Subject: Take-out robot for our 450 to 850 t presses

We build injection moulding machines and want to sell them with our own overhead take-out robot: one arm for the moulded part, one for sprue and runner. We expect to need 150 a year. Our customers run three shifts with changing operators, so the robots get hard use among oil mist and plastic dust.

Press and conveyor fix the travels. From mould to conveyor is 2,500 mm sideways. Along the press axis the part arm needs 1,150 mm and the runner arm 1,160 mm; downwards they need 1,600 and 1,650 mm. Part and gripping tool together weigh up to 15 kg, with their centre up to 100 mm in front of the tool's mounting face. A runner weighs up to 2 kg. Parts leave the mould upright and must lie flat on the conveyor. The mould may stand open for the robot for 3.5 s at most.

The robot bolts to a riser on our fixed platen. Its top has holes for twelve M12, four rows 145 mm apart along the sideways travel and three 85 mm apart across it, and two 12 mm dowels 290 mm apart on the long centreline. A forklift lane runs past the conveyor, so no post can stand there. Headroom above the riser's top is 1,500 mm. Our fitters' hoist allows 700 kg.

Supply is 230 V single phase, 3 kW at most, and air at 0.5 MPa. The robot must speak EUROMAP 67, and may report the mould area free only when it is. If power or air fails, neither arm may sink and the part must not tip over. If the control fails, no axis may run off its end.

We can pay 17,000 euros apiece, and 30,000 euros once for special tooling.

Regards,
Head of automation

**Design reasoning**

**What the press asks of each axis**

Five long travels need servo control: sideways, two along the press axis and two down. Turning the part flat needs only two end positions, and so does gripping the runner, so both can work on air.

The mould-open time sets the lift speeds. The runner arm's smooth 1,650 mm move peaks at 2.7 m/s and takes π/2 · 1.65 / 2.7 = 0.96 s. The heavier product arm is held to 2.3 m/s for its bumpers' sake and takes π/2 · 1.6 / 2.3 = 1.09 s. Down and up, with two short kick moves of 0.45 s and 0.1 s to grip, that makes 2 · 1.09 + 1.0 = 3.2 s.

**Too little headroom for a straight arm**

A one-piece arm with 1,650 mm of stroke stands more than 1,650 mm above its guide when raised, and the limit is 1,500 mm. So each arm is a two-stage telescope with first-stage strokes of 800 and 825 mm. Raised, the highest point is the lifting eye on the product arm, 1,290 mm over the riser.

A motor for each stage would put about 5 kg of motor and reducer on the moving first stage. Instead, a pinion on the slide drives a rack on the first stage. Two toothed belts run side by side round pulleys at that stage's ends, each with one strand clamped to the slide and the other to the second stage, so the tool moves twice as far. Both belts are cut from one sleeve, so that they pull alike. Both first stages are 1,132 mm long, so the arms share one size of belt, one pulley and one pulley plate.

**A beam held at one end**

With no post at the conveyor, the beam is a cantilever. Its foot lies from 50 to 570 mm along the beam, and the carriage stands at 340 mm when over the mould. The robot is therefore stiffest where it reaches between the mould halves.

The beam is a steel hollow section, 254 x 114.3 x 14.29 mm, in S355, with I ≈ 18.2 · 10⁶ mm⁴. Carriage, arms and loads are taken as 260 kg. At the far end this sags 2,550 · 2,270³ / (3 · 210,000 · 18.2 · 10⁶) ≈ 2.6 mm. With the arms right out, about 2.2 kN m also twists the beam by 2.2 · 10⁶ · 2,270 / (80,000 · 48 · 10⁶) ≈ 0.0013 rad, which lowers the product tool by another 2 mm. The same section in aluminium would sag about 8 mm, and a special large profile would eat into the tooling money.

The 3,380 mm tube is longer than the mill's travel. The seats for rails and rack are therefore cast on it in steel-filled epoxy against a ground master, and only the foot is ground.

**Arms that reach far in front of the rails**

At full reach the loaded arms weigh about 700 and 340 N and hang 1.73 and 1.47 m in front of the beam's middle. That is 1.7 kN m, and the kick frame's own 60 kg or so, about 0.8 m out, add 0.5 kN m. Together they put 12 kN up on one rail and down on the other, 178 mm apart. Size 35 rails with four long blocks carry it: with the weight, about 7 kN a block against a dynamic rating of about 60 kN.

Both slides share two kick beams, their rails and one rack. The beams are 70 x 110 mm extrusions in 6063-T6. Under the product arm's 700 N, 1,520 mm out, the pair bends about 1.1 mm on average, the right beam a little more because the arm hangs nearer to it.

Mass decides the material here. Kick beams and arm stages hold about 55 kg of aluminium profile. The same sections in steel would add about 105 kg to the 260 kg that the traverse has to move.

**Force at each rack**

Rated force is motor torque · ratio · 0.96 / pinion radius; three times that is allowed briefly.

- Traverse: 750 W, 8:1, 24 mm radius, 768 N rated and 2,304 N peak. Stopping 260 kg from 1.2 m/s in 0.2 s takes 1,560 N.
- Kicks: 400 and 200 W, 433 and 218 N rated, or about 6 m/s² for each loaded slide.
- Product lift: 750 W, 768 N rated. The second stage counts double through the belts, so the weight at the rack is (20 + 2 · 26) · 9.81 ≈ 710 N.
- Runner lift: 400 W, 379 N rated against (12 + 2 · 7) · 9.81 ≈ 255 N.

The product lift would spend 92 % of its rating just holding still. A 32 mm air cylinder with a 12 mm rod therefore pulls the first stage up with 283 to 346 N. The motor then holds about 360 to 430 N. Acceleration adds (20 + 4 · 26) · 3.3 ≈ 410 N there and (12 + 4 · 7) · 4.4 ≈ 180 N on the runner lift, within their peaks of 2,304 and 1,137 N.

The motors add up to 2,500 W, which suits a single-phase supply.

**Turning the part, gripping the runner**

A 63 mm cylinder turns the wrist through a link on a 46 mm lever. Pushing the part upright, it gives at least 43 N m; the load needs 15 · 9.81 · 0.16 = 24 N m. With the part upright at the start of the lift, acceleration raises this to about 39 N m, against 58 N m there. The link's side thrust goes into slots in the fork cheeks and stays off the piston rod.

The gripper presses with 100 N a finger. A 2 kg runner at full lift acceleration pulls with 37 N, so friction must reach 0.19. Grooves across the fingers' notches make teeth for this.

**Sinking arms, runaways and the mould signal**

Spring-applied brakes hold 3.8 · 8 / 0.024 = 1,270 N on the product lift and 1.6 · 7 / 0.0225 = 500 N on the runner lift. Pilot check valves keep the air in the wrist cylinder.

Held to 1.2 m/s by its drive, an unbraked traverse brings ½ · 260 · 1.2² ≈ 187 J to a 310 J shock absorber, and a motor still pushing at peak adds 53 J. Urethane bumpers end the kicks and lifts.

"Mould area free" needs both arm-up switches to see their flags, or a third switch under the carriage to see a long cam on the conveyor side. The arm flags sit on the second stages themselves, so slack belts can't hide a sunken arm. The encoders must agree with each switch, so one that is stuck on can't pass off a lowered arm as raised.

**Where the cables go**

With the drives on the floor, five motor and five encoder cables would run through the long chain. The control box therefore rides on the carriage. That chain carries only supply, machine and pendant leads, two switch leads and air. Its thickest cable is 7 mm at a bend radius of 63 mm. Filter mats catch dust at the fan's intake and the hood's slots. A wall on the kick tray keeps the chains off the greasy pinions.

**150 a year without moulds**

The tooling sum rules out casting dies and injection moulds. It does allow five extrusion dies: one for both kick beams and one for each arm stage. Decks, saddles and head plates are milled in 6061-T6, the steel carriage plate is laser-cut and ground, sheet covers and trays are laser-cut and folded, pinions hobbed, and top caps printed in PA12. Extruded faces aren't straight enough for rails, so the seats on the kick beams and first stages are milled. Rails, blocks, racks, reducers, motors, cylinders, chains and drives are bought.

**Putting it together and keeping it running**

The beam gets its cast seats, rails and rack first. The carriage is built on the bench with both kick beams and set on its blocks. Each slide is built on the bench, where its telescope goes into the saddle from above. The finished arms are then lowered onto their guide blocks, the runner arm first. Reducers shift a few tenths to set pinion lash, and jack screws tighten the belts. Nose, control box, chains and covers follow. Screwed covers open the valves and drives for service.

**Check against the brief**

- Travels of 2,500, 1,150, 1,160, 1,600 and 1,650 mm: met. The runner arm reaches its front end only with the product arm right forward, where the bumper between the slides just touches; the product arm reaches its rear end only with the runner arm within 10 mm of its own.
- 15 kg and 2 kg: met by the drives on paper; the runner's grip is to be tested.
- Part laid flat: met, 90° of wrist.
- Mould open 3.5 s: 3.2 s by calculation, to be tested. The 0.3 s left must cover the tool's settling, the vacuum's build-up and the signals; these times must still be worked out.
- Riser pattern: met, twelve M12 at 145 x 85 mm and two 12 mm dowels 290 mm apart. No post at the conveyor: met.
- Headroom 1,500 mm: met, 1,290 mm.
- 700 kg: met, 603 kg with a riser of about 80 kg included.
- 230 V, 3 kW: met on rated motor power; the real cycle is to be measured. In the planned cycle, at most the traverse and both kicks run together, 1,350 W, which with 150 W for the 24 V supply leaves half for losses. Air at 0.5 MPa: met, the wrist's 43 N m against 24 N m is reckoned at that pressure.
- EUROMAP 67: met. A dead switch or broken lead withholds the mould signal, but switches alone wouldn't catch one stuck on. The motion controller therefore reports from the encoders, on three relay inputs of their own, whether each arm is up and whether the carriage is on the conveyor side. A switch counts only while its encoder agrees, and a pair that stays at odds blocks the signal. Every cycle moves all three pairs on and off, and so tests them. The mould-area requirement is met on paper for one such fault at a time; whether the risk assessment asks for more, such as a twin for each switch, must still be settled.
- No sinking or tipping: met for loss of power or air, as the brakes hold 1,270 and 500 N against weights of 710 and 255 N, and trapped air holds the wrist. A single 15 mm belt would drop the second stage if it broke, so each arm has two 7 mm belts, side by side on the same pulleys; that either can hold the stage alone is to be tested. Nothing reports the first break, so both belts must be looked over at each service, and renewed together if either is damaged.
- No runaway off the end: met on paper, even if a motor still pushes at peak. That adds 2,304 · 0.023 ≈ 53 J to the traverse, which at 1.5 m/s would bring about 345 J to its 310 J absorber. It adds 2,304 · 0.0125 ≈ 29 J to the product lift, which with the tool at 2.7 m/s would bring 125 + 29 = 154 J to two bumpers that take 140 J at half their height. The drives' own limits therefore hold the traverse to 1.2 m/s, for 187 + 53 = 240 J, and the product tool to 2.3 m/s, for 125 · (2.3 / 2.7)² + 29 ≈ 120 J, plus 430 · 0.0125 ≈ 5 J of unbalanced weight on the way down. A kick brings 41 J and the runner lift 57 J to a bumper that takes 70 J. The traverse's limit costs 0.7 s on a full run. After an unbraked lift run, belts and pulley pins must be renewed. Bumpers, belts and pins are still to be tested in an unbraked run of the product lift.
- Three shifts: life not shown. It must be calculated for guides, racks, belts and wrist bearings, and the belts' service interval set from it.
- Oil mist and dust: filters, wipers and sealed reducers are provided; to be tested.
- 17,000 euros and 30,000 euros of tooling: not costed. Parts, machining and dies must be priced before release. The plain tube, five dies, shared kick rails and shared belt parts help to keep both sums down.

Two trade-offs remain open. The beam sags at the conveyor, where placing should be less critical; how closely parts must lie there is still to be asked of the buyer. The lowered product tool is fairly soft, an estimated 70 N/mm, still to be tested; if it swings too long in the mould, its second stage needs a deeper profile.

design.py (build123d, millimetres) builds the pieces and their assembly, and ends with product, the parts list, where each made piece names the folder of its shop programs. Part 1 of 5:

FILE: design.py
"""Take-out robot for injection moulding machines: traverse beam, fixed kick frame, telescopic product arm and runner arm."""
import math
from collections import defaultdict
from contextlib import contextmanager
from dataclasses import dataclass, replace
from functools import cache

from build123d import *


RIGHT, LEFT, BACK, FRONT, UP, DOWN = (Vector(v) for v in ((1, 0, 0), (-1, 0, 0), (0, 1, 0), (0, -1, 0), (0, 0, 1), (0, 0, -1)))

# Standards: ISO 261 pitches, ISO 273 clearance holes, DIN 974 counterbores, ISO 4762 and ISO 7380 heads
PITCH = {3: 0.5, 4: 0.7, 5: 0.8, 6: 1, 8: 1.25, 10: 1.5, 12: 1.75, 16: 2}
CLEARANCE = {3: 3.4, 4: 4.5, 5: 5.5, 6: 6.6, 8: 9, 10: 11, 12: 13.5, 16: 17.5}
WIDE_CLEARANCE = {5: 5.8, 6: 7}
COUNTERBORE = {4: 8, 5: 9.5, 6: 11, 8: 14.5, 10: 17.5, 12: 20}
SCREW_LENGTHS = (6, 8, 10, 12, 16, 20, 25, 30, 35, 40, 45, 50, 55, 60, 65, 70, 80, 90, 100, 110, 120, 130, 140)
CAP_HEAD = {3: (5.5, 2.5), 4: (7, 3), 5: (8.5, 4), 6: (10, 5), 8: (13, 6), 10: (16, 8), 12: (18, 10)}  # head, key
BUTTON_HEAD = {4: (7.6, 2.2, 2.5), 5: (9.5, 2.75, 3), 6: (10.5, 3.3, 4)}  # head, height, key
LOCK_NUT = {3: (5.5, 2.4, 4), 4: (7, 3.2, 5), 5: (8, 4.7, 6.2)}  # ISO 10511: flats, hexagon's height, height
NUTS = {"Eye nut": (16, 24, 14.8), "Damper nut": (12, 18, 6), "Nose nut": (26, 32, 8)}  # thread, flats, height
COVER_SHEET, TRAY_SHEET, FLOOR_SHEET, LEAD_IN, DOWEL_PRESS = 1.52, 2.28, 4.76, 0.4, 0.02
DIAMOND_PLAY, DIAMOND_LAND, DIAMOND_FLANK = 0.04, 0.2, 30  # a diamond pin's head: under size, each land's share of the diameter, angle
DIAMOND_COLLAR, COLLAR_RECESS = (2, 2), (3, 2.2)  # its collar and that one's recess: wider than the pin by, and thick
EDGE_BREAK = 0.3  # milled with the outline, or brushed onto sheet and tube that are too large to tumble
# Every screw without a lock nut, and every stud, goes in with medium-strength thread locker; the earth screws go in dry, on bare metal.

# Strokes between the soft limits, and the run-out from each limit to its buffer
TRAVERSE_STROKE, TRAVERSE_RUN_OUT, KICK_HOME, KICK_RUN_OUT, LIFT_RUN_OUT = 2500, 15, -15, 10, 5

# Traverse beam
MOUNT_X, MOUNT_PITCH, MOUNT_DOWEL = 310, (145, 85), 12  # twelve M12 and two dowels for the machine's riser
LENGTH, END_CAP, CAP_SPIGOT, CAP_CHAMFER, CAP_PLAY = 3400, 10, 16, 3, 1.5
BEAM_WIDTH, BEAM_HEIGHT, BEAM_WALL, BEAM_CORNER = 254, 114.3, 14.29, 28.6  # ASTM A500 section with a wall of 9/16 in, its corners two walls in radius
FOOT_SEAT, FOOT_LENGTH = 0.5, 520  # ground flat for the riser
BED, BED_LIP = 3, (5, 4)  # the beam is longer than the mill's travel, so the seats of rails and rack are cast on it, not milled
RAIL_Z = 316.5  # the rails' seat, over the lower edge of the raised tool plate
BEAM_TOP = RAIL_Z - BED
BEAM_Y, BEAM_Z, BEAM_BOTTOM = BEAM_WIDTH / 2, BEAM_TOP - BEAM_HEIGHT / 2, BEAM_TOP - BEAM_HEIGHT
TRAVERSE_GAUGE, TRAVERSE_RAIL_X, TRAVERSE_RAIL_LENGTH = 178, 100, 3160
TRAVERSE_RACK_X, TRAVERSE_RACK_TEETH = 280, 420
TRAVERSE_STOP_Y, END_STOP, ABSORBER_HOLDER, ABSORBER_DROP = 92, (80, 34, 42), (80, 60, 43), 22
ABSORBER_THREAD, ABSORBER_SEAT, ABSORBER_BODY, ABSORBER_REACH = (33, 1.5), 36, 47, 102  # in its holder, before it, to its button's face
SWITCH_Y, SWITCH_TRIP, CAM_X, FLAG, CAM_HEIGHT = 165, 18, 115, (100, 12, 6.5), 21
ARM_SWITCH_GAP, ARM_SWITCH_RAMP = 3.5, (36, 48)  # to the flag; behind the switch's middle, its pad on the deck runs out
SWITCH_LEAD, SWITCH_LEAD_HOLE = 48, 14  # from each switch to the hole that takes its lead into the beam
TRANSPORT_AT, TRANSPORT_X, TRANSPORT_Y = 1300, 265, 0  # shipping bolts (M12, M8) lock the carriage there, and both slides as drawn, ahead of their lift drives
BEAM_EYES = ((42, 90), (3300, 0))  # x, turn; the left ring is set across the beam, clear of the carriage at the end of its absorber's stroke
TRAY_X, TRAY_LENGTH, TRAY_WIDTH, TRAY_LIP, TRAY_SKIRT = 1700, 1570, 138, 20, 45
ZONE_SWITCH_AT, ZONE_GAP, ZONE_CAM_WIDTH, ZONE_CAM_SET = (245, 270), 4, 28, 2  # under the carriage plate; the cam slides so far each way to set the gap
REGULATOR_X, BEAM_EARTH_X, INLET_GLAND = 1610, 1000, 28
INLETS = {"Inlet": (900, 56, 27), "Pendant socket": (1110, 44, 44), "Machine socket": (1360, 120, 44)}  # x, length and height of each housing

# Carriage and kick frame; their pieces are drawn about the middle of the kick frame, on the carriage plate's top
CARRIAGE_X, CARRIAGE_SPAN, CARRIAGE_DEPTH, CARRIAGE_THICK, CARRIAGE_WHEELBASE = 340, (-250, 280), 300, 18.5, 260
TRAVERSE_PINION_Y, DRIVE_PLATE = 170, (118, 92, 11)
FRAME_WIDTH, KICK_WIDTH, KICK_HEIGHT, KICK_ROOT, KICK_TIP = 500, 70, 110, 255, -1665
KICK_TOP_WALL, KICK_BOTTOM_WALL, KICK_SIDE_WALL, KICK_WEB, KICK_CORNER = 12, 14, 6, 5, (17, 20)
SEAT, SEAT_BAND = 2.5, 62  # milled off the kick beams' tops, and off a band so wide on their undersides
KICK_X = (FRAME_WIDTH - KICK_WIDTH) / 2
KICK_GAUGE, KICK_RAIL_Y, KICK_RAIL_LENGTH, KICK_RACK_TEETH = 406, 38, 1700, 326
STOP_LENGTH, STOP_WIDTH, STOP_HEIGHT, BUMPER, BUMPER_D, BUMPER_Z, BUMPER_STUD = 60, 24, 26, 25, 24, 14, (8, 12)
KICK_STOP_X = (FRAME_WIDTH - STOP_WIDTH) / 2
ROOT_EYE_Y = 70
ROOT_Y, ROOT_PITCH = 130, 70  # screws under each kick beam
TIE_THICK, NOSE_THICK, NOSE_WAIST, NOSE_LOBE, NOSE_RAMP, NOSE_CORNER, NOSE_CHAMFER = 20, 22, 10, 85, 45, 12, 5
WING_LENGTH, WING_SLOPE, WING_ROOT, WING_TIP = 260, 140, 32, 9
LENS_LENGTH, LENS_HEIGHT, LENS_FLANGE, LENS_THICK = 230, 16, 4, 8
LAMP_LENGTH, LAMP_WIDTH, LAMP_HOLE_PITCH, LAMP_PLUG, LAMP_POCKET = 250, 26, 238, (-104, 8), (264, 40, 14)
GUARD_LENGTH, GUARD_THICK, GUARD_TAIL = 150, 16, 4
KICK_TRAY_X, KICK_TRAY_END, KICK_TRAY_LIP, KICK_TRAY_WALL, KICK_TRAY_WALL_Y = (-490, -302), 330, 24, 135, (-1600, 60)
TRAY_ARMS_Y, TRAY_ARM_WIDTH, TRAY_ARM_THICK = (-1540, -820, -110), 40, 9.53

# Control box
HOOD_FRONT, HOOD_RIDGE, HOOD_REAR = 105, 370, 645
HOOD_HEIGHT, HOOD_CREASE, HOOD_SKIRT, HOOD_FALL, HOOD_LEAN = 225, 145, 28, 8, 30
FLOOR_FRONT, FLOOR_RIM = 258, 32
CHAIN_DOOR, CABLE_DOOR, SIDE_VENT = (106, 74), (299, 80, 40), (440, 112, 120, 8)
OUTLET_SLOTS, OUTLET_Z, FILTER_THICK = (22, 18, 70, 6), 95, 6  # count, pitch, length, width
FILTERS = {"Fan": (92, 92), "Outlet": (410, 90), "Vent": (140, 24)}
TANK_AT, TANK, TANK_FEET, TANK_PORT, RESISTOR_LEAD = (-35, 462), (125, 300, 12), (140, -15), (105, 16), (-205, 445, 18)  # under the floor
DRIVE_PORTS, PLUG_ROOM = {"motor": 50, "encoder": 68, "stop": 86, "bus": 104, "link": 122, "mains": 140}, 40  # each socket's height on a drive's front
GROMMET_LIP, GROMMET_RIM = 2, 3
RISER_HEIGHT, RISER_WIDTH = 25, 36
FAN_AT, FAN_SIZE, FAN_THICK, FAN_HOLES = (-30, 380), 80, 25, 71.5
BOARD_AT, BOARD_SIZE, BOARD_HOLES, BOARD_THICK, SPACER = (-160, 385), (150, 100), (140, 90), 1.6, 5
BOARD_PLUGS = {"supply": (58, 36), "controller": (0, 36), "brake supply": (-48, -38), "product brake": (-26, -38), "runner brake": (-6, -38),
               "lamp": (14, -38), "fan": (30, -38), "air": (50, -38), "product slide": (-65, 0), "runner slide": (65, -10)}

# Slides and arms; their pieces are drawn about the tool axis, on the level of the kick beams' top
ARM_X = 55
DECK_THICK, PLATE, SADDLE, KICK_WHEELBASE, KICK_RECESS, DOG_Y = 16, 16, 25, 165, 4, 140
RIBS_X, RIB_LENGTH, RIB_HEIGHT = (-160, 116), 108, 190  # under the product arm's deck
SHELF, SHELF_THICK = (-545, -285), 10
MESH_SET, RACK_LIP = 0.4, (2, 4)  # a reducer slides so far each way to set its pinion's lash
STAGE_SEAT, STAGE_BAND = RACK_LIP[0], 4  # milled off the first stages' seats, from bands so much wider than the rails
LIFT_PINION_Z, SADDLE_TOP, GUSSET_LENGTH = 86, 100, 85
STAGE_LENGTH, STAGE_OVERRUN = 1132, SADDLE_TOP + BUMPER + LIFT_RUN_OUT
HEAD_BLOCKS, HEAD_LENGTH, HEAD_PITCH, FRONT_ANCHOR, REAR_ANCHOR_Z = (60, 250), 270, 42, 155, -30
PULLEY_TEETH, BELT_PITCH, BELT_WIDTH, BELTS_APART, BELT_BACK = 20, 8, 7, 8, 2.2  # HTD 8M; two belts on each arm, from middle to middle
PULLEY_D, PULLEY_WIDTH, PULLEY_FLANGE, PULLEY_INSET, PULLEY_GAP = 49.6, 19, (54, 2), 30, 3
PULLEY_PLATE = (12, 46, 85, 25)  # thick, wide, long, pin from its end
BEARING, PULLEY_BORE, PULLEY_PRESS = (12, 28, 8), 24, 0.02  # 6001-2RS
PIN_HEAD, PIN_PRESS, BEARING_PRESS, CLIP_GROOVE, CLIP_END = (15, 2), 0.04, 0.01, (11.5, 1.3), 3.5  # DIN 471 groove
ANCHOR_WIDTH, ANCHOR_HEIGHT, CLAMP_THICK, CLAMP_TEETH = 40, 60, 8, 7
PLUG_LENGTH, TOP_CAP_RISE, TOP_CAP_SPIGOT, INSERT = 40, 22, 20, (5.6, 8)
WINDOW, HOSE_HOLE, HOSE_IN_Z, HOSE_OUT = (28, 80, 785), 24, 700, 70
BALANCE_AT, BALANCE_BRACKET, BALANCE_Z = (-112, 125), (40, 20), -120
BALANCE_BORE, BALANCE_ROD, BALANCE_NOSE, BALANCE_SPARE, NOSE_LENGTH, FLOATING_JOINT = 32, 12, (26, 1.5), 20, 30, (24, 30)
ARM_COVER_WIDTH, ARM_COVER_Z, ARM_COVER_STEP = 62, (640, 860), (24, 55)
VALVE_COVER_HEIGHT, VALVE_COVER_X, VALVE_COVER_NOTCH = 56, -235, (-365, 125)
SIDE_COVER_DROP, SIDE_COVER_LENGTH = 75, 350

# Wrist and gripper
WRIST_BORE, WRIST_STROKE, WRIST_SQUARE, WRIST_BOLTS, WRIST_BODY, WRIST_ROD, WRIST_PISTON = 63, 70, 76, 58, 114, 20, 14
FOOT_THICK, FORK_THICK, FORK_BOSS = 14, 18, 30
LEVER, LEVER_ANGLE, LINK_LENGTH, LINK_THICK, LINK_PIN, PIVOT_PIN = 46, 45, 50, 11.8, 10, 12
PIVOT_Y, PIVOT_DROP, KNUCKLE_WIDTH, KNUCKLE_HUB, CLEVIS_WIDTH, CLEVIS_PIN = -40, 117, 35.6, 16, 35.6, 29
TOOL_PLATE, TOOL_THICK, TOOL_FACE, TOOL_HOLES = 100, 12, 60, 80
BUSH, SHOE, BUSH_PRESS, PIN_EYE = (16, 22, 2), (14, 20, 2), 0.03, 11  # outside, flange, flange's thickness
PIN_LENGTHS = {"Link pin": 35, "Crosshead pin": 70, "Pivot pin": 75}
DAMPER_THREAD, DAMPER_LENGTH, DAMPER_ARM = (12, 1), 42, 42
GRIPPER_BODY, GRIPPER_FOOT, JAW_STROKE, JAW, FINGER = (46, 30, 60), (-35, 80, 54, 8), 9, (6, 10, 20), (28, 48)
GRIPPER_PORTS, FINGER_NOTCHES, FINGER_GROOVES = (14, 28), ((6.5, 7.5), (3.5, 17)), (3, 8, 4, 1)  # notch and its height; grooves: count, pitch, width, depth


@dataclass(frozen=True)
class Guide:
    """A profile rail and its ball block."""
    size: int
    names: tuple  # of the rail and the block
    rail: tuple  # width, height
    rail_screw: tuple  # thread, counterbore's depth
    block: tuple  # length, width, height over the rail's foot
    block_screw: tuple  # thread, pitch along, pitch across, depth
    grams: tuple  # a metre of rail, a block
    pitch: int = 60  # of the rail's holes


@dataclass(frozen=True)
class Gearing:
    """A frame size of servo motor and planetary reducer, with the pinion and rack that go with it."""
    size: int
    pilot: float
    bolts: tuple  # thread, circle
    shaft: tuple  # diameter, collar's end, pinion's length, centre thread
    key: tuple  # DIN 6885: width, keyway's depth in the hub
    length: float
    motor_face: tuple  # pilot, bolt circle, thread, shaft
    module: float
    teeth: int
    face: float
    hub: float
    rack: tuple  # face, height, screw

    @property
    def radius(self):
        return self.module * self.teeth / 2


@dataclass(frozen=True)
class Servo:
    joint: str
    gearing: Gearing
    watts: int
    torque: float
    ratio: int
    length: float
    grams: int
    speed: float
    brake: float = 0  # N m


@dataclass(frozen=True)
class Link:
    """A size of drag chain."""
    name: str
    width: float
    height: float
    side: float
    screw: int
    grams: int


GUIDE_35 = Guide(35, ("HGR35", "HGL35HA"), (34, 29), (8, 12), (138.2, 70, 48), (8, 72, 50, 12), (6300, 1520), 80)
GUIDE_20 = Guide(20, ("EGR20", "EGH20CA"), (20, 15.5), (5, 8.5), (69, 42, 28), (5, 32, 32, 7), (2080, 240))
GUIDE_15 = Guide(15, ("EGR15U", "EGH15CA"), (15, 12.5), (4, 5.3), (57, 34, 24), (4, 26, 26, 6), (1250, 150))
RACK_SCREW_PITCH, BACKLASH = 125, 0.1
LARGE = Gearing(80, 60, (6, 70), (20, 4, 36, 6), (6, 2.8), 100, (70, 90, 5, 19), 2, 24, 20, 32, (24, 24, 6))
SMALL = Gearing(60, 40, (5, 52), (14, 5, 31, 5), (5, 2.3), 80, (50, 70, 4, 14), 1.5, 30, 15, 26, (20, 17, 5))
END_WASHER, HUB_FILLET, KEYWAY_CORNER, PILOT_SEAT, HUB_ROOM = 4, 0.8, 0.5, 3.5, 6
EFFICIENCY, OVERLOAD = 0.96, 3
# At full speed the motors turn at 3800 (traverse), 2700 (kicks), 3700 and 4000 (lifts) of their 6000 rpm. The drives' own limits hold them to that, for the buffers' sake.
TRAVERSE = Servo("traverse", LARGE, 750, 2.4, 8, 112, 2300, 1200)
PRODUCT_KICK = Servo("product kick", SMALL, 400, 1.27, 8, 99, 1200, 800)
RUNNER_KICK = Servo("runner kick", SMALL, 200, 0.64, 8, 80, 820, 800)
PRODUCT_LIFT = Servo("product lift", LARGE, 750, 2.4, 8, 148, 3100, 1150, 3.8)
RUNNER_LIFT = Servo("runner lift", SMALL, 400, 1.27, 7, 136, 1700, 1350, 1.6)
WIDE_LINK, MEDIUM_LINK, NARROW_LINK = Link("Wide", 94, 35, 7, 5, 75), Link("Medium", 78, 28, 5, 4, 42), Link("Narrow", 58, 28, 5, 4, 36)
LINK_PITCH, LINK_PAD, LINK_HOLES, LINK_END, LIFT_CHAIN_RADIUS = 50, 2, 24, 42, 75
TRAVERSE_CHAIN_Y, TRAVERSE_CHAIN_X, LIFT_CHAIN_END_Z = 335, (1870, 590), 807


@dataclass(frozen=True)
class Arm:
    """One slide with its two-stage telescope. From the front: second stage, head plate, first stage, saddle."""
    name: str
    y: float
    stroke: float  # of the first stage; the tool goes twice as far
    guide: Guide
    kick: Servo
    lift: Servo
    first: tuple  # width, depth, wall
    second: tuple  # width, depth, wall, rear wall
    head: float
    foot_z: float
    rack_y: float  # the rack's back
    deck: tuple  # left, right, front, rear
    gusset_x: float
    notch_y: float
    kick_chain_x: float
    lift_chain: tuple  # y, links
    kick_stroke: float
    switch_y: float
    cap: float  # thickness of the first stage's end caps

    kick_end = property(lambda a: KICK_HOME + a.kick_stroke + KICK_RUN_OUT)
    top = property(lambda a: a.stroke + STAGE_OVERRUN)
    bottom = property(lambda a: a.top - STAGE_LENGTH)
    head_y = property(lambda a: a.second[1] / 2 + a.head)
    stage_y = property(lambda a: a.head_y + a.guide.block[2] + a.first[1] / 2)
    saddle_y = property(lambda a: 2 * a.stage_y - a.head_y)
    saddle_foot = property(lambda a: a.bottom + BUMPER + LIFT_RUN_OUT)
    belt_x = property(lambda a: -a.first[0] / 2 - PULLEY_PLATE[0] - PULLEY_GAP - (PULLEY_WIDTH + PULLEY_FLANGE[1]) / 2)
    post = property(lambda a: a.stage_y - a.head_y - PULLEY_D / 2 - BELT_BACK)
    reducer_x = property(lambda a: a.first[0] / 2 + 2 + END_WASHER + sum(a.lift.gearing.shaft[1:3]))
    pinion_y = property(lambda a: a.rack_y - a.lift.gearing.rack[1] + a.lift.gearing.module - a.lift.gearing.radius)
    chain_x = property(lambda a: -a.second[0] / 2 - LINK_PAD - NARROW_LINK.height / 2)
    notch_x = property(lambda a: a.chain_x - 2 * LIFT_CHAIN_RADIUS - LINK_PAD - NARROW_LINK.height / 2)


PRODUCT = Arm("Product", -470, 800, GUIDE_20, PRODUCT_KICK, PRODUCT_LIFT, (90, 70, 8), (70, 60, 4.5, 10), 12, -198, 120, (-362, 195, -40, 210), -135, 56, -496, (0, 22), 1150, -6, 22)
RUNNER = Arm("Runner", -200, 825, GUIDE_15, RUNNER_KICK, RUNNER_LIFT, (70, 50, 6), (50, 50, 4, 8), 10, -255, 95, (-450, 250, -25, 200), -95, 40, -406, (-5, 23), 1160, 12, 12)

UNITS = {
    "Servo drive 750 W": (65, 150, 150, 1600), "Servo drive 400 W": (45, 150, 150, 1000), "Power supply": (50, 150, 100, 700),
    "Motion controller": (45, 150, 120, 650), "Braking resistor": (30, 150, 60, 450), "Mains filter": (50, 90, 40, 350),
    "Circuit breaker": (36, 80, 70, 230), "Contactor": (45, 70, 80, 350), "Valve manifold": (60, 90, 40, 450),
    "Vacuum ejector": (22, 90, 42, 160), "Slide junction box": (40, 90, 30, 150), "Gripper valve": (22, 90, 36, 120), "Vacuum switch": (30, 36, 30, 60),
    "Air distributor": (20, 36, 32, 60), "Tool coupling": (18, 24, 14, 30), "Safety relay": (30, 150, 100, 350),
    "Balance regulator": (40, 60, 50, 260), "Proximity switch": (26, 40, 18, 60),
}
UNIT_FACE = 8  # sockets, terminals, ports or the sensing face stand so far over a unit
BOX_UNITS = [("Servo drive 750 W", -205, 545), ("Servo drive 750 W", -130, 545), ("Servo drive 400 W", -65, 545), ("Servo drive 400 W", -10, 545),
             ("Servo drive 400 W", 45, 545), ("Power supply", 105, 545), ("Motion controller", 165, 545), ("Safety relay", 220, 545),
             ("Balance regulator", 70, 375)]
MAINS_UNITS = [("Circuit breaker", -145, 180), ("Mains filter", 145, 180), ("Contactor", 85, 175), ("Contactor", -85, 175)]
RESISTOR = ("Braking resistor", -10, 585)
PRODUCT_UNITS = [("Slide junction box", -425, 50), ("Valve manifold", -320, 40), ("Vacuum ejector", -375, 40)]
GRIPPER_VALVE, VACUUM_SWITCH, AIR_DISTRIBUTOR = ("Gripper valve", 225, 90), ("Vacuum switch", -275, 85), ("Air distributor", -10, 319)

# Levels and places that follow from the sizes above
CARRIAGE_TOP = RAIL_Z + GUIDE_35.block[2] + CARRIAGE_THICK
CARRIAGE = Pos(CARRIAGE_X, 0, CARRIAGE_TOP)
DECK_Z = GUIDE_20.block[2]
DECK_TOP = DECK_Z + DECK_THICK
SHELF_TOP = DECK_TOP + SHELF_THICK
SLIDE_GAP = RUNNER.y + RUNNER.deck[2] - PRODUCT.y - PRODUCT.deck[3] - BUMPER
KICK_PINION_X = -FRAME_WIDTH / 2 + SMALL.module - SMALL.radius
TRAVERSE_CHAIN_RADIUS = 63
TRAVERSE_CHAIN_Z = CARRIAGE_TOP + FLOOR_SHEET + RISER_HEIGHT + LINK_PAD + WIDE_LINK.height / 2 - 2 * TRAVERSE_CHAIN_RADIUS
TRAY_Z = TRAVERSE_CHAIN_Z - WIDE_LINK.height / 2 - LINK_PAD
KICK_CHAIN_Z = TRAY_SHEET + LINK_PAD + MEDIUM_LINK.height / 2
LEVER_Y, LEVER_Z = LEVER * math.cos(math.radians(LEVER_ANGLE)), -LEVER * math.sin(math.radians(LEVER_ANGLE))
LINK_RISE = math.sqrt(LINK_LENGTH ** 2 - (PIVOT_Y + LEVER_Y) ** 2)
CLEVIS_Z = -PIVOT_DROP + LEVER_Z + LINK_RISE  # its pin, under the wrist cylinder's face


# ---------------------------------------------------------------- features

def frame(origin, z, x=None):
    return Plane(origin, x_dir=x, z_dir=z).location


def side_plane(x):
    """Sketches in y and z, and extrudes to the right."""
    return Plane.YZ.offset(x)


def front_plane(y):
    """Sketches in x and z, and extrudes to the front."""
    return Plane.XZ.offset(-y)


def block(x, y, z, mode=Mode.ADD):
    with Locations(tuple(sum(span) / 2 for span in (x, y, z))):
        Box(*(abs(b - a) for a, b in (x, y, z)), mode=mode)


def about(size, middle=0):
    return middle - size / 2, middle + size / 2


def spaced(count, pitch, middle=0):
    return [middle + (k - (count - 1) / 2) * pitch for k in range(count)]


def rod(start, way, d, length, mode=Mode.ADD):
    with Locations(frame(start, way)):
        Cylinder(d / 2, length, align=(Align.CENTER, Align.CENTER, Align.MIN), mode=mode)


def drill(points, way, d, depth):
    """Holes from points on a face that looks along way."""
    with Locations(*(frame(p, way) for p in points)):
        Cylinder(d / 2, depth, align=(Align.CENTER, Align.CENTER, Align.MAX), mode=Mode.SUBTRACT)


def lead_in(points, way, d):
    with Locations(*(frame(p, way) for p in points)):
        Cone(d / 2, d / 2 + LEAD_IN, LEAD_IN, align=(Align.CENTER, Align.CENTER, Align.MAX), mode=Mode.SUBTRACT)


def bore(point, way, d, depth):
    """A reamed or bored hole with a lead-in."""
    drill([point], way, d, depth)
    lead_in([point], way, d)


def tap(points, way, m, depth, through=False, pitch=None):
    """A blind thread has three pitches of core hole under it."""
    pitch = pitch or PITCH[m]
    drill(points, way, m, depth)
    if not through:
        drill(points, way, round(m - pitch + 0.01, 1), depth + 3 * pitch)


def outline(plane, corners, holes=()):
    """A sketch through corners (u, v) or (u, v, radius)."""
    with BuildSketch() as sketch:
        for ring, mode in ((corners, Mode.ADD), *((h, Mode.SUBTRACT) for h in holes)):
            flat = [c[:2] for c in ring]
            turning = sum(a[0] * b[1] - a[1] * b[0] for a, b in zip(flat, flat[1:] + flat[:1]))
            Polygon(*(flat if turning > 0 else flat[::-1]), align=None, mode=mode)
            for u, v, radius in (c for c in ring if len(c) > 2):
                fillet(sketch.vertices().sort_by_distance((u, v, 0))[0], radius)
    return plane * sketch.sketch


def prism(plane, corners, amount, mode=Mode.ADD, holes=()):
    extrude(outline(plane, corners, holes), amount, dir=plane.z_dir, mode=mode)


def oblong(u, v, radius=None):
    return [(a, b, radius) if radius else (a, b) for a, b in ((u[0], v[0]), (u[1], v[0]), (u[1], v[1]), (u[0], v[1]))]


def octagon(u, v, corner):
    (a, b), (c, d) = u, v
    return [(a + corner, c), (b - corner, c), (b, c + corner), (b, d - corner), (b - corner, d), (a + corner, d), (a, d - corner), (a, c + corner)]


def band(start, end, level, stock):
    """Corners of a strip of milling stock on a profile's face; the finished piece has none."""
    return [(u, v, 0.5) for u, v in ((start, level), (start, level + stock), (end, level + stock), (end, level))] if stock else []


def slots(plane, centres, length, width, amount, angle=0, mode=Mode.SUBTRACT):
    with BuildSketch(plane) as sketch:
        with Locations(*centres):
            SlotOverall(length, width, rotation=angle)
    extrude(sketch.sketch, amount, dir=plane.z_dir, mode=mode)


def turned(corners, mode=Mode.ADD):
    """Revolves (radius, z) about z."""
    revolve(outline(Plane.XZ, corners), Axis.Z, mode=mode)


def fold(plane, a, b, angle, thick):
    """Bends the sheet on plane along its edge a-b, which has the sheet on its left. Gives the flange's plane: x from b to a, y outward."""
    start, end, z = plane.from_local_coords(a), plane.from_local_coords(b), plane.z_dir
    along = (end - start).normalized()
    axis = Axis(start + z * 2 * thick, -along) if angle > 0 else Axis(start - z * thick, along)
    revolve(Face(Wire.make_polygon([start, end, end + z * thick, start + z * thick])), axis, abs(angle))
    origin = axis.position + (end - axis.position).rotate(Axis((0, 0, 0), axis.direction), abs(angle))
    return Plane(origin, x_dir=-along, z_dir=z.rotate(Axis((0, 0, 0), axis.direction), abs(angle)))


def flange(plane, a, b, angle, thick, height, corner=3):
    """A flange whose height is measured over the outside of its bend."""
    face, width, flat = fold(plane, a, b, angle, thick), math.dist(a, b), height - 2 * thick
    prism(face, [(0, 0), (width, 0), (width, flat, corner), (0, flat, corner)], thick)


def break_rim(part, thick, width, shortest=0):
    """Chamfers a sheet's cut edges on both sides; the corners across its thickness stay."""
    sides = defaultdict(list)
    for face in part.faces() if width else ():
        for edge in face.edges():
            sides[edge].append(face)
    for edge, pair in sides.items():
        start = edge @ 0
        a, b = (face.normal_at(start) for face in pair)
        if abs(a.dot(b)) < 0.01 and abs(edge.length - thick) > 0.001 and edge.length > shortest:
            sweep(Face(Wire.make_polygon([start, start - a * width, start - b * width])), edge, mode=Mode.SUBTRACT)


@dataclass(frozen=True)
class Bolts:
    """A screwed joint: points on its face, and the way that the heads look."""
    m: int
    way: Vector
    points: list
    grip: float
    reach: float  # thread that the screws may use
    sunk: float = 0
    head: str = "Cap"
    wall: float = 0  # tapped right through a wall so thick
    nut: bool = False  # the wall is too thin for a thread, and has a lock nut behind it
    wide: bool = False  # ISO 273 coarse holes, for a long row

    @property
    def length(self):
        if self.nut:
            return min(n for n in SCREW_LENGTHS if n >= self.grip + self.wall + LOCK_NUT[self.m][2] + PITCH[self.m])
        return max(n for n in SCREW_LENGTHS if n <= self.grip - self.sunk + self.reach + 1e-6)

    @property
    def depth(self):
        return self.wall or math.ceil(self.length - self.grip + self.sunk + 2 * PITCH[self.m])

    def lifted(self, distance):
        return [Vector(p) + self.way * distance for p in self.points]

    def over(self, layer):
        return replace(self, points=self.lifted(-layer), grip=self.grip + layer)

    def at(self, *places):
        way = (places[0] * Pos(self.way)).position - places[0].position
        return replace(self, way=way, points=[(place * Pos(p)).position for place in places for p in self.points])

    def clear(self):
        drill(self.lifted(self.grip), self.way, (WIDE_CLEARANCE if self.wide else CLEARANCE)[self.m], self.grip)
        if self.sunk:
            drill(self.lifted(self.grip), self.way, COUNTERBORE[self.m], self.sunk)

    def tap(self):
        if self.nut:
            drill(self.points, self.way, CLEARANCE[self.m], self.wall)
        else:
            tap(self.points, self.way, self.m, self.depth, through=bool(self.wall))

    def threads(self):
        return [{"male": False, "d": self.m, "pitch": PITCH[self.m], "from": a, "to": b} for a, b in zip(self.lifted(0), self.lifted(-self.depth))]


@dataclass(frozen=True)
class Dowels:
    """A round pin that locates a joint and a diamond pin that clocks it: points on its face, and the way that the second piece comes from."""
    d: int
    length: int
    way: Vector
    points: list
    recessed: int = 1  # the side that takes the diamond pin's collar

    def at(self, *places):
        return replace(self, points=[(place * Pos(p)).position for place in places for p in self.points])

    def ream(self, side, depth):
        """side: 1 in the piece that comes on, -1 in the one that holds the pins."""
        drill(self.points, self.way * -side, self.d - DOWEL_PRESS * (side < 0), depth)
        if side == self.recessed:
            drill(self.points[1::2], self.way * -side, self.d + COLLAR_RECESS[0], COLLAR_RECESS[1])


def set_screw(m, length, point, way):
    """Flush with the face at point; its tip bears on a pin."""
    return Bolts(m, way, [point], 0, length, head="Set", wall=length + 1)


def square(side, z=0):
    return [(x, y, z) for x in about(side) for y in about(side)]


def circle_of_four(d, z=0):
    return square(d / math.sqrt(2), z)


# ---------------------------------------------------------------- bought parts

def rail_section(guide, play=0):
    half, high = guide.rail[0] / 2 + play, guide.rail[1]
    right = [(half, 0), (half, 0.3 * high), (half - 2, 0.45 * high), (half - 2, 0.65 * high), (half, 0.8 * high), (half, high + play)]
    return right + [(-y, z) for y, z in right[::-1]]


def rail_bolts(guide, length, wall, through=True):
    count = int((length - 30) // guide.pitch) + 1
    m, sunk = guide.rail_screw
    return Bolts(m, UP, [(x, 0, 0) for x in spaced(count, guide.pitch, length / 2)], guide.rail[1], wall + 3 * through, sunk, wall=wall * through)


def block_bolts(guide, grip):
    m, along, across, depth = guide.block_screw
    sunk = min(grip - (n - depth + 1) for n in SCREW_LENGTHS if grip - (n - depth + 1) >= m + 0.5)
    return Bolts(m, UP, [(x, y, guide.block[2]) for x in about(along) for y in about(across)], grip, depth - 1, sunk, wall=depth)


def make_rail(guide, length):
    with BuildPart() as part:
        prism(Plane.YZ, rail_section(guide), length)
        rail_bolts(guide, length, 10).clear()
    return part.part


def make_guide_block(guide):
    length, width, height = guide.block
    with BuildPart() as part:
        block(about(0.7 * length), about(width), (4.5, height))
        block(about(length), about(width - 1), (4.5, height - 1))  # end caps with wipers
        prism(side_plane(-length / 2), rail_section(guide, 0.05), length, Mode.SUBTRACT)
        block_bolts(guide, PLATE).tap()
    return part.part


def rack_bolts(gearing, teeth, wall, through=True):
    length, (face, height, m) = teeth * math.pi * gearing.module, gearing.rack
    count = int((length - 80) // RACK_SCREW_PITCH) + 1
    points = [(x, round((height - 2.25 * gearing.module) / 2, 1), 0) for x in spaced(count, RACK_SCREW_PITCH, round(length / 2))]
    return Bolts(m, UP, points, face, wall + 3 * through, m + 1, wall=wall * through, wide=True)


def make_rack(gearing, teeth):
    """Along x, its back on y = 0, its teeth toward +y; it begins in the middle of a gap."""
    module, (face, height, _) = gearing.module, gearing.rack
    pitch, slope, root = math.pi * module, math.tan(math.radians(20)), height - 2.25 * module
    tip, foot = pitch / 4 - BACKLASH / 2 - module * slope, pitch / 4 - BACKLASH / 2 + 1.25 * module * slope
    crest = [((k + 0.5) * pitch + dx, y) for k in range(teeth) for dx, y in ((-foot, root), (-tip, height), (tip, height), (foot, root))]
    with BuildPart() as part:
        prism(Plane.XY, [(0, 0), (0, root), *crest, (teeth * pitch, root), (teeth * pitch, 0)], face)
        rack_bolts(gearing, teeth, 10).clear()
    return part.part


# A drive is drawn about the reducer's mounting face
def reducer_bolts(gearing, grip):
    m, circle = gearing.bolts
    return Bolts(m, DOWN, circle_of_four(circle), grip, 11, head="Button", wall=13)


def motor_bolts(gearing):
    return Bolts(gearing.motor_face[2], UP, circle_of_four(gearing.motor_face[1], gearing.length), 8, 8, wall=10)


def pinion_bolt(gearing):
    _, collar, length, m = gearing.shaft
    return Bolts(m, DOWN, [(0, 0, -collar - length)], END_WASHER, 12, head="Countersunk", wall=16)


def hub_bolt(gearing):
    """Across the slit of the hub that clamps the motor's shaft."""
    return Bolts(4, FRONT, [(gearing.motor_face[3] / 2 + 4.5, 0.75, gearing.length - 12)], 22, 7, 16.75, wall=17)


def make_reducer(gearing):
    size, top = gearing.size, gearing.length
    with BuildPart() as part:
        turned([(0, -3), (gearing.pilot / 2 - 0.52, -3), (gearing.pilot / 2 - 0.02, -2.5), (gearing.pilot / 2 - 0.02, 0), (size / 2, 0), (size / 2, top - 36), (0, top - 36)])
        prism(Plane.XY.offset(top - 36), octagon(about(size), about(size), 4), 36)
        neck, room, hub = gearing.shaft[0] / 2 + 2.55, size / 2 - 9, gearing.motor_face[3] / 2 + 6.05
        pilot = gearing.motor_face[0] / 2 + 0.02
        turned([(0, -3), (neck, -3), (neck, 18), (room, 18), (room, top - 38), (hub, top - 38), (hub, top - 3.5), (pilot, top - 3.5), (pilot, top), (0, top)], Mode.SUBTRACT)
        rod((0, 0, top - 18.5), UP, gearing.motor_face[3] + 25, 15, Mode.SUBTRACT)
        drill(hub_bolt(gearing).lifted(size), FRONT, 9, size)  # for the key; on the lifts it looks up
        reducer_bolts(gearing, PLATE).tap()
        motor_bolts(gearing).tap()
    return part.part


def make_reducer_output(gearing):
    d, collar, length, _ = gearing.shaft
    end, carrier, (key, keyway) = -collar - length + 0.5, gearing.size / 2 - 10, gearing.key
    with BuildPart() as part:
        turned([(0, end), (d / 2 - 0.51, end), (d / 2 - 0.01, end + 0.5), (d / 2 - 0.01, -collar), (d / 2 + 2.5, -collar), (d / 2 + 2.5, 18.1),
                (carrier, 18.1), (carrier, gearing.length - 44.2), (0, gearing.length - 44.2)])
        prism(Plane.XY.offset(end + 2), octagon((0, d / 2 + keyway - 0.3), about(key - 0.02), 0.4), length - 4.5)
        pinion_bolt(gearing).tap()
    return part.part


def make_reducer_input(gearing):
    d, top = gearing.motor_face[3], gearing.length
    with BuildPart() as part:
        turned([(0, top - 44.1), (d / 2 + 9, top - 44.1), (d / 2 + 9, top - 38.1), (d / 2 + 6, top - 38.1), (d / 2 + 6, top - 18),
                (d / 2 + 12, top - 18), (d / 2 + 12, top - 6), (d / 2 + 0.5, top - 6), (d / 2, top - 6.5), (d / 2, top - 32), (0, top - 32)])
        block((0, d), about(1.5), (top - 32, top), Mode.SUBTRACT)
        block((d, d + 12), about(1.5), (top - 18, top), Mode.SUBTRACT)
        hub_bolt(gearing).clear()
        hub_bolt(gearing).tap()
    return part.part


def make_motor(servo):
    gearing = servo.gearing
    size, face, tail = gearing.size, gearing.length, gearing.length + servo.length
    with BuildPart() as part:
        rod((0, 0, face - 3), UP, gearing.motor_face[0], 3)
        prism(Plane.XY.offset(face), octagon(about(size), about(size), 3), 8)
        prism(Plane.XY.offset(face + 8), octagon(about(size), about(size), 0.3 * size), servo.length - 30)
        turned([(0, tail - 22), (0.46 * size, tail - 22), (0.46 * size, tail - 5), (0.4 * size, tail), (0, tail)])  # encoder
        for z in (face + 26, tail - 34):  # keyed sockets: power with brake, encoder
            block((-size / 2 - 12, 0), about(20), about(18, z))
        shaft, rotor = gearing.motor_face[3] / 2 + 0.05, 0.25 * size + 0.5
        turned([(0, face - 3), (shaft, face - 3), (shaft, face + 12), (rotor, face + 12), (rotor, tail - 26), (0, tail - 26)], Mode.SUBTRACT)
        motor_bolts(gearing).clear()
    return part.part


def make_rotor(servo):
    gearing = servo.gearing
    face, tail, shaft, rotor = gearing.length, gearing.length + servo.length, gearing.motor_face[3] / 2, 0.25 * gearing.size
    with BuildPart() as part:
        turned([(0, face - 30), (shaft - 0.5, face - 30), (shaft, face - 29.5), (shaft, face + 12.1), (rotor, face + 12.1), (rotor, tail - 26.1), (0, tail - 26.1)])
    return part.part


def link_bolts(link, end, reach=8, wall=0, extra=0, nut=False):
    """end: -1 for the bracket with pins, 1 for the one with holes."""
    points = [(end * LINK_HOLES, y, -link.height / 2 - LINK_PAD - extra) for y in about(link.width - 38)]
    return Bolts(link.screw, UP, points, LINK_PAD + 2 + extra, reach, head="Button", wall=wall, nut=nut)


def tray_link_bolts(link):
    return link_bolts(link, -1, wall=TRAY_SHEET, nut=True)


def make_chain_link(link, end=0):
    """Holes at the origin, pins one pitch along x; or an end bracket, with its pins or holes at the origin."""
    half, radius, plate = link.width / 2, link.height / 2, link.side / 2 - 0.1
    pins = LINK_PITCH if end == 0 else 0
    web = {0: (radius + 1.5, LINK_PITCH - radius - 1.5), 1: (radius + 1.5, LINK_END), -1: (-LINK_END, -radius - 1.5)}[end]
    with BuildPart() as part:
        for y in (-half, half - link.side):
            block(web, (y, y + link.side), about(link.height))
        if end:
            block(web, about(link.width), (-radius - LINK_PAD, -radius + 2))
            link_bolts(link, end).clear()
            with Locations(*((end * LINK_END, y, -radius) for y in spaced(int(link.width // 11), 8))):  # comb for the cables' ties
                Box(16, 3, 2 * LINK_PAD, mode=Mode.SUBTRACT)
        else:
            for z in (-radius, radius - 3):
                block(about(0.5 * LINK_PITCH, LINK_PITCH / 2), about(link.width - 2 * link.side - 0.4), (z, z + 3))
                block(web, about(link.width), (z, z + 3))
        for hand, way in ((1, FRONT), (-1, BACK)):
            if end >= 0:
                rod((0, hand * half, 0), way, link.height, plate)
                block((0, web[0]), (hand * half, hand * (half - plate)), about(link.height))
                drill([(0, hand * half, 0)], -way, 10.2, plate)
            if end <= 0:
                inner = half - link.side + plate
                rod((pins, hand * inner, 0), way, link.height, plate)
                block((web[1], pins), (hand * inner, hand * (inner - plate)), about(link.height))
                rod((pins, hand * half, 0), way, 10, link.side)
    return part.part


def unit_bolts(name, wall=0):
    return Bolts(4, UP, [(0, y, 0) for y in about(UNITS[name][1] + 12)], 2, 6 if wall else 8, wall=wall)


def make_unit(name):
    width, length, height, _ = UNITS[name]
    with BuildPart() as part:
        block(about(width), about(length), (0, height))
        block(about(0.7 * width), about(length + 24), (0, 2))
        if name.startswith("Servo"):  # keyed sockets in its front
            for z in DRIVE_PORTS.values():
                block(about(0.5 * width), about(12, -length / 2), about(16, z), Mode.SUBTRACT)
        else:
            for y in spaced(max(length // 36, 1), 34):  # sockets, terminals, ports or the sensing face
                block(about(0.5 * width), about(22, y), (height, height + UNIT_FACE))
        if height >= 100:  # cooling fins
            with Locations(*((width / 2, y, height / 2) for y in spaced(12, 11))):
                Box(12, 6, height - 20, mode=Mode.SUBTRACT)
        unit_bolts(name).clear()
    return part.part


FAN_BOLTS = Bolts(4, UP, square(FAN_HOLES), FAN_THICK, 6, wall=FLOOR_SHEET)
REGULATOR_BOLTS = Bolts(5, BACK, [(x, 0, 0) for x in about(56)], 3, 9, wall=BEAM_WALL)


def make_fan():
    with BuildPart() as part:
        prism(Plane.XY, oblong(about(FAN_SIZE), about(FAN_SIZE), 4), FAN_THICK)
        drill([(0, 0, FAN_THICK)], UP, FAN_SIZE - 4, FAN_THICK)
        rod((0, 0, 0), UP, 32, FAN_THICK - 2)
        with PolarLocations(26, 7):
            with Locations((0, 0, FAN_THICK / 2)):
                Box(25, 18, 1.2, rotation=(40, 0, 0))
        FAN_BOLTS.clear()
    return part.part


def inlet_bolts(name):
    return Bolts(5, BACK, [(x, 0, z) for x in about(INLETS[name][1] + 14) for z in about(40)], 5, 11, wall=BEAM_WALL)


def make_inlet(name):
    _, length, height = INLETS[name]
    with BuildPart() as part:
        prism(front_plane(5), oblong(about(length + 28), about(54), 5), 5)
        prism(front_plane(52), oblong(about(length), about(height), 6), 47)
        rod((0, INLET_GLAND, 0), RIGHT, 24, length / 2 + 20)  # gland for the robot's own cables
        prism(front_plane(52), oblong(about(length - 12), about(height - 12), 3), 14, Mode.SUBTRACT)
        inlet_bolts(name).clear()
    return part.part


def make_filter(length, width):
    """A mat in a frame of magnet strip; its weave is left out."""
    with BuildPart() as part:
        prism(Plane.XY, oblong(about(length), about(width), 4), FILTER_THICK)
        prism(Plane.XY, oblong(about(length - 8), about(width - 8), 2), 2, Mode.SUBTRACT)
    return part.part


TANK_BOLTS = Bolts(6, UP, [(x, TANK_FEET[1], 0) for x in about(TANK_FEET[0])], FLOOR_SHEET, 12, wall=14)


def make_tank():
    """About the faces of its feet."""
    (d, length, drop), (port_x, port) = TANK, TANK_PORT
    axis = Axis((0, 0, -drop - d / 2), RIGHT)
    with BuildPart() as part:
        for wall, mode in ((0, Mode.ADD), (1.5, Mode.SUBTRACT)):
            half, rim, middle = length / 2 - wall, -drop - wall, axis.position.Z
            revolve(outline(Plane.XZ, [(-half, middle), (-half, rim, 30 - wall), (half, rim, 30 - wall), (half, middle)]), axis, mode=mode)
        for point in TANK_BOLTS.points:
            rod(point, DOWN, 20, drop + 6)
        rod((port_x, TANK_FEET[1], 8), DOWN, port, drop + 14)
        drill([(port_x, TANK_FEET[1], 8)], UP, 8, drop + 14)
        TANK_BOLTS.tap()
    return part.part


def make_regulator():
    with BuildPart() as part:
        block(about(70), (0, 3), (-10, 32))
        block(about(40), (3, 48), about(40, 20))
        rod((0, 28, 40), UP, 30, 32)  # knob
        rod((0, 28, 0), DOWN, 38, 78)  # bowl
        rod((0, 48, 20), BACK, 38, 14)  # gauge
        rod((-34, 28, 20), RIGHT, 16, 68)  # ports for 10 mm tube
        REGULATOR_BOLTS.clear()
    return part.part


def make_eyebolt(m=10):
    """DIN 580; the M16 has the long shank, for a nut."""
    collar, eye, ring, height, shank = {10: (25, 25, 10, 45, 17), 16: (35, 35, 14, 62, 35)}[m]
    with BuildPart() as part:
        turned([(0, -shank), (m / 2, -shank), (m / 2, 0), (collar / 2, 0), (collar / 2, 0.3 * m), (0.32 * collar, 0.8 * m), (0, 0.8 * m)])
        with Locations((0, 0, height - eye / 2 - ring)):
            Torus((eye + ring) / 2, ring / 2, rotation=(90, 0, 20))
    return part.part


def make_bumper():
    (m, stud), radius = BUMPER_STUD, BUMPER_D / 2
    with BuildPart() as part:
        turned([(0, -stud), (m / 2, -stud), (m / 2, 0), (radius, 0), (radius, BUMPER - 2), (radius - 2, BUMPER), (0, BUMPER)])
    return part.part


def bumper_seat(point, way):
    tap([point], way, BUMPER_STUD[0], BUMPER_STUD[1] + 2)


def make_absorber():
    """About the face of its lock ring, its plunger out; it moves only in a crash, and is drawn as one piece."""
    radius, button = ABSORBER_THREAD[0] / 2, ABSORBER_REACH - 14
    with BuildPart() as part:
        turned([(0, -ABSORBER_SEAT), (radius - 1, -ABSORBER_SEAT), (radius, 1 - ABSORBER_SEAT), (radius, 0), (19.8, 0), (19.8, 6.5), (radius, 6.5), (radius, ABSORBER_BODY),
                (15, ABSORBER_BODY), (15, button - 23), (5, button - 23), (5, button), (12.5, button), (12.5, ABSORBER_REACH), (0, ABSORBER_REACH)])
    return part.part


def make_damper():
    """About its stop face; the plunger is drawn pushed home."""
    radius = DAMPER_THREAD[0] / 2
    with BuildPart() as part:
        turned([(0, -DAMPER_LENGTH), (radius - 0.6, -DAMPER_LENGTH), (radius, 0.6 - DAMPER_LENGTH), (radius, -6), (radius - 1, -6), (radius - 1, 0), (0, 0)])
        for y in about(2 * radius + 2):  # flats for setting it
            block(about(2 * radius), about(6, y), (-6, 0), Mode.SUBTRACT)
    return part.part


def make_nut(name):
    m, flats, height = NUTS[name]
    with BuildPart() as part:
        with BuildSketch():
            RegularPolygon(flats / 2, 6, major_radius=False)
            Circle(m / 2, mode=Mode.SUBTRACT)
        extrude(amount=height)
    return part.part


def make_ring(bore, outside, width):
    with BuildPart() as part:
        turned(oblong((bore / 2, outside / 2), (0, width)))
    return part.part


def make_circlip():
    """DIN 471 12 x 1."""
    with BuildPart() as part:
        turned(oblong((5.75, 7.8), (0, 1)))
        block((0, 9), about(2), (0, 1), Mode.SUBTRACT)
    return part.part


def make_bush(size, bore, press, length):
    outside, rim, thick = size
    with BuildPart() as part:
        turned([(bore / 2, -thick), (rim / 2, -thick), (rim / 2, 0), ((outside + press) / 2, 0), ((outside + press) / 2, length - 0.5), (outside / 2 - 0.5, length), (bore / 2, length)])
    return part.part


def make_dowel(d, length):
    with BuildPart() as part:
        turned([(0, 0), (d / 2 - 0.5, 0), (d / 2, 1.5), (d / 2, length - 1.5), (d / 2 - 0.5, length), (0, length)])
    return part.part


def make_diamond_pin(d, length):
    """The shank is pressed in up to the collar, which the joint shuts in. The head bears on two lands, across x, and leaves 0.1 each way along x for the scatter of the holes."""
    head, land, slope = (d - DIAMOND_PLAY) / 2, DIAMOND_LAND * d / 2, math.tan(math.radians(DIAMOND_FLANK))
    edge, collar, (shank, neck) = math.sqrt(head ** 2 - land ** 2), (d + DIAMOND_COLLAR[0]) / 2, about(DIAMOND_COLLAR[1], length / 2)
    with BuildPart() as part:
        turned([(0, 0), (d / 2 - 0.5, 0), (d / 2, 1.5), (d / 2, shank), (collar, shank), (collar, neck), (head, neck), (head, length - 1.5), (head - 0.5, length), (0, length)])
        for hand in (-1, 1):
            relief = [(land + edge * slope, 0), (land - slope, edge + 1), (d, edge + 1), (d, -edge - 1), (land - slope, -edge - 1)]
            prism(Plane.XY.offset(neck), [(hand * x, y) for x, y in relief], length - neck, Mode.SUBTRACT)
    return part.part


def make_belt():
    """The back of the belt; its teeth are left out."""
    span = STAGE_LENGTH - 2 * PULLEY_INSET
    with BuildPart() as part:
        slots(side_plane(-BELT_WIDTH / 2), [(0, 0)], span + PULLEY_D + 2 * BELT_BACK, PULLEY_D + 2 * BELT_BACK, BELT_WIDTH, 90, Mode.ADD)
        slots(side_plane(-BELT_WIDTH / 2), [(0, 0)], span + PULLEY_D, PULLEY_D, BELT_WIDTH, 90)
    return part.part


BALANCE_LENGTH = PRODUCT.stroke + 2 * BALANCE_SPARE + 60  # the bumpers are squeezed before the piston meets its covers
BALANCE_ROD_BOLT = Bolts(8, DOWN, [(0, 0, PRODUCT.bottom - BALANCE_Z)], PRODUCT.cap, 14, wall=16)
BALANCE_ROD_END = Bolts(8, DOWN, [(0, 0, PRODUCT.bottom - BALANCE_Z + FLOATING_JOINT[1])], 0, 14, wall=18)

def make_balance_cylinder():
    top, nose, bore, gland = BALANCE_LENGTH, BALANCE_NOSE[0] / 2, BALANCE_BORE / 2, BALANCE_ROD / 2 + 0.05
    with BuildPart() as part:
        turned([(gland, -NOSE_LENGTH), (nose, -NOSE_LENGTH), (nose, 0), (18.5, 0), (18.5, 24), (17, 24), (17, top - 20), (18.5, top - 20), (18.5, top), (0, top),
                (0, top - 18), (bore, top - 18), (bore, 22), (gland, 22)])
        rod((0, -15, 12), FRONT, 14, 16)
        rod((0, -15, top - 9), FRONT, 10, 12)  # the room over the piston breathes through a silencer
    return part.part


def make_balance_rod():
    end, piston = BALANCE_ROD_END.points[0][2], BALANCE_LENGTH - 18 - BALANCE_SPARE
    with BuildPart() as part:
        rod((0, 0, end), UP, BALANCE_ROD, piston - end)
        rod((0, 0, piston), DOWN, BALANCE_BORE - 0.1, 20)
        BALANCE_ROD_END.tap()
    return part.part


def make_floating_joint():
    """Lets the rod's end shift 0.5 and tilt 5 degrees; its ball is left out."""
    (d, length), foot = FLOATING_JOINT, BALANCE_ROD_BOLT.points[0][2]
    with BuildPart() as part:
        turned([(0, foot), (d / 2, foot), (d / 2, foot + length - 8), (7, foot + length - 6), (7, foot + length), (0, foot + length)])
        rod(BALANCE_ROD_END.points[0], UP, BALANCE_ROD_END.m, BALANCE_ROD_END.reach)
        BALANCE_ROD_BOLT.tap()
    return part.part


# The wrist is drawn about the lower face of its cylinder.
WRIST_TIE_BOLTS = Bolts(6, UP, square(WRIST_BOLTS), WRIST_BODY + FOOT_THICK, 19, 6.5)
WRIST_COVER = 16


def make_wrist_cylinder():
    with BuildPart() as part:
        prism(Plane.XY, octagon(about(WRIST_SQUARE), about(WRIST_SQUARE), 3), WRIST_BODY)
        rod((0, 0, WRIST_COVER), UP, WRIST_BORE, WRIST_STROKE + WRIST_PISTON, Mode.SUBTRACT)
        drill([(0, 0, 0)], DOWN, WRIST_ROD + 0.1, 30)
        drill(square(WRIST_BOLTS, WRIST_BODY), UP, CLEARANCE[6], WRIST_BODY)
        for z in (14, WRIST_BODY - 14):
            rod((-WRIST_SQUARE / 2, 0, z), LEFT, 14, 16)  # flow controls with pilot check valves
            block((WRIST_SQUARE / 2, WRIST_SQUARE / 2 + 5), about(8), about(22, z + (8 if z < 50 else -8)))  # reed switches
    return part.part


def make_wrist_piston():
    """The dampers stop it short of both covers."""
    shoulder, floor, rim = CLEVIS_Z + CLEVIS_PIN, WRIST_COVER + WRIST_STROKE / 2 + LEVER_Z, WRIST_BORE / 2 - 0.05
    with BuildPart() as part:
        turned([(0, shoulder - 12), (6, shoulder - 12), (6, shoulder), (WRIST_ROD / 2, shoulder), (WRIST_ROD / 2, floor), (rim, floor), (rim, floor + WRIST_PISTON), (0, floor + WRIST_PISTON)])
    return part.part


# The gripper is drawn about its top face.
GRIPPER_BOLTS = Bolts(5, UP, [(x, 0, 0) for x in about(20)], GRIPPER_FOOT[3] + PLUG_LENGTH, 8, 6, wall=10)
FINGER_BOLTS = Bolts(4, RIGHT, [(JAW[0] + 1, 0, -GRIPPER_BODY[2] - z) for z in (6, 15)], 4.5, 5.5, wall=JAW[0])


def make_gripper():
    width, depth, length = GRIPPER_BODY
    with BuildPart() as part:
        prism(Plane.XY, octagon(about(width), about(depth), 2), -length)
        for z in GRIPPER_PORTS:
            rod((-width / 2, 0, -z), LEFT, 9, 10)
        for hand in (1, -1):  # T-slot of each jaw
            span = (hand * 0.95, hand * (1.05 + JAW[0] + JAW_STROKE))
            block(span, about(JAW[1] + 0.1), (-length, -length + 4), Mode.SUBTRACT)
            block(span, about(JAW[1] + 6.1), (-length + 3.95, -length + 9.05), Mode.SUBTRACT)
        block(about(2 * (1.05 + JAW[0] + JAW_STROKE)), about(8), (-length + 9.05, -length + 13.2), Mode.SUBTRACT)
        GRIPPER_BOLTS.tap()
    return part.part


def make_gripper_jaw():
    face = -GRIPPER_BODY[2]
    with BuildPart() as part:
        block((1, 1 + JAW[0]), about(JAW[1]), (face - JAW[2], face + 4))
        block((1, 1 + JAW[0]), about(JAW[1] + 6), (face + 4, face + 9))
        block((1, 1 + JAW[0]), (0.5, 3.5), (face + 9, face + 13))
        block((-1 - JAW_STROKE, 1), (0.5, 3.5), (face + 9.2, face + 13))  # its rack
        FINGER_BOLTS.tap()
    return part.part


@cache
def make_screw(head, m, length):
    r, lead = m / 2, 0.12 * m
    with BuildPart() as part:
        shank = [(0, -length), (r - lead, -length), (r, lead - length)]
        if head == "Cap":
            (d, key), top = CAP_HEAD[m], m
            turned([*shank, (r, 0), (d / 2, 0), (d / 2, 0.9 * m), (0.45 * d, m), (0, m)])
        elif head == "Button":
            d, top, key = BUTTON_HEAD[m]
            turned([*shank, (r, 0), (d / 2, 0), (d / 2, 0.15 * top), (0.45 * d, 0.4 * top), (0.25 * d, top), (0, top)])
        elif head == "Set":
            top, key = 0, m / 2
            turned([*shank, (r, 0), (0, 0)])
        else:
            top, key = 0, m - 2
            turned([*shank, (r, -0.62 * m), (1.12 * m, 0), (0, 0)])
        with BuildSketch(Plane.XY.offset(top)):
            RegularPolygon(key / 2, 6, major_radius=False)
        extrude(amount=-0.45 * m, mode=Mode.SUBTRACT)
    return part.part
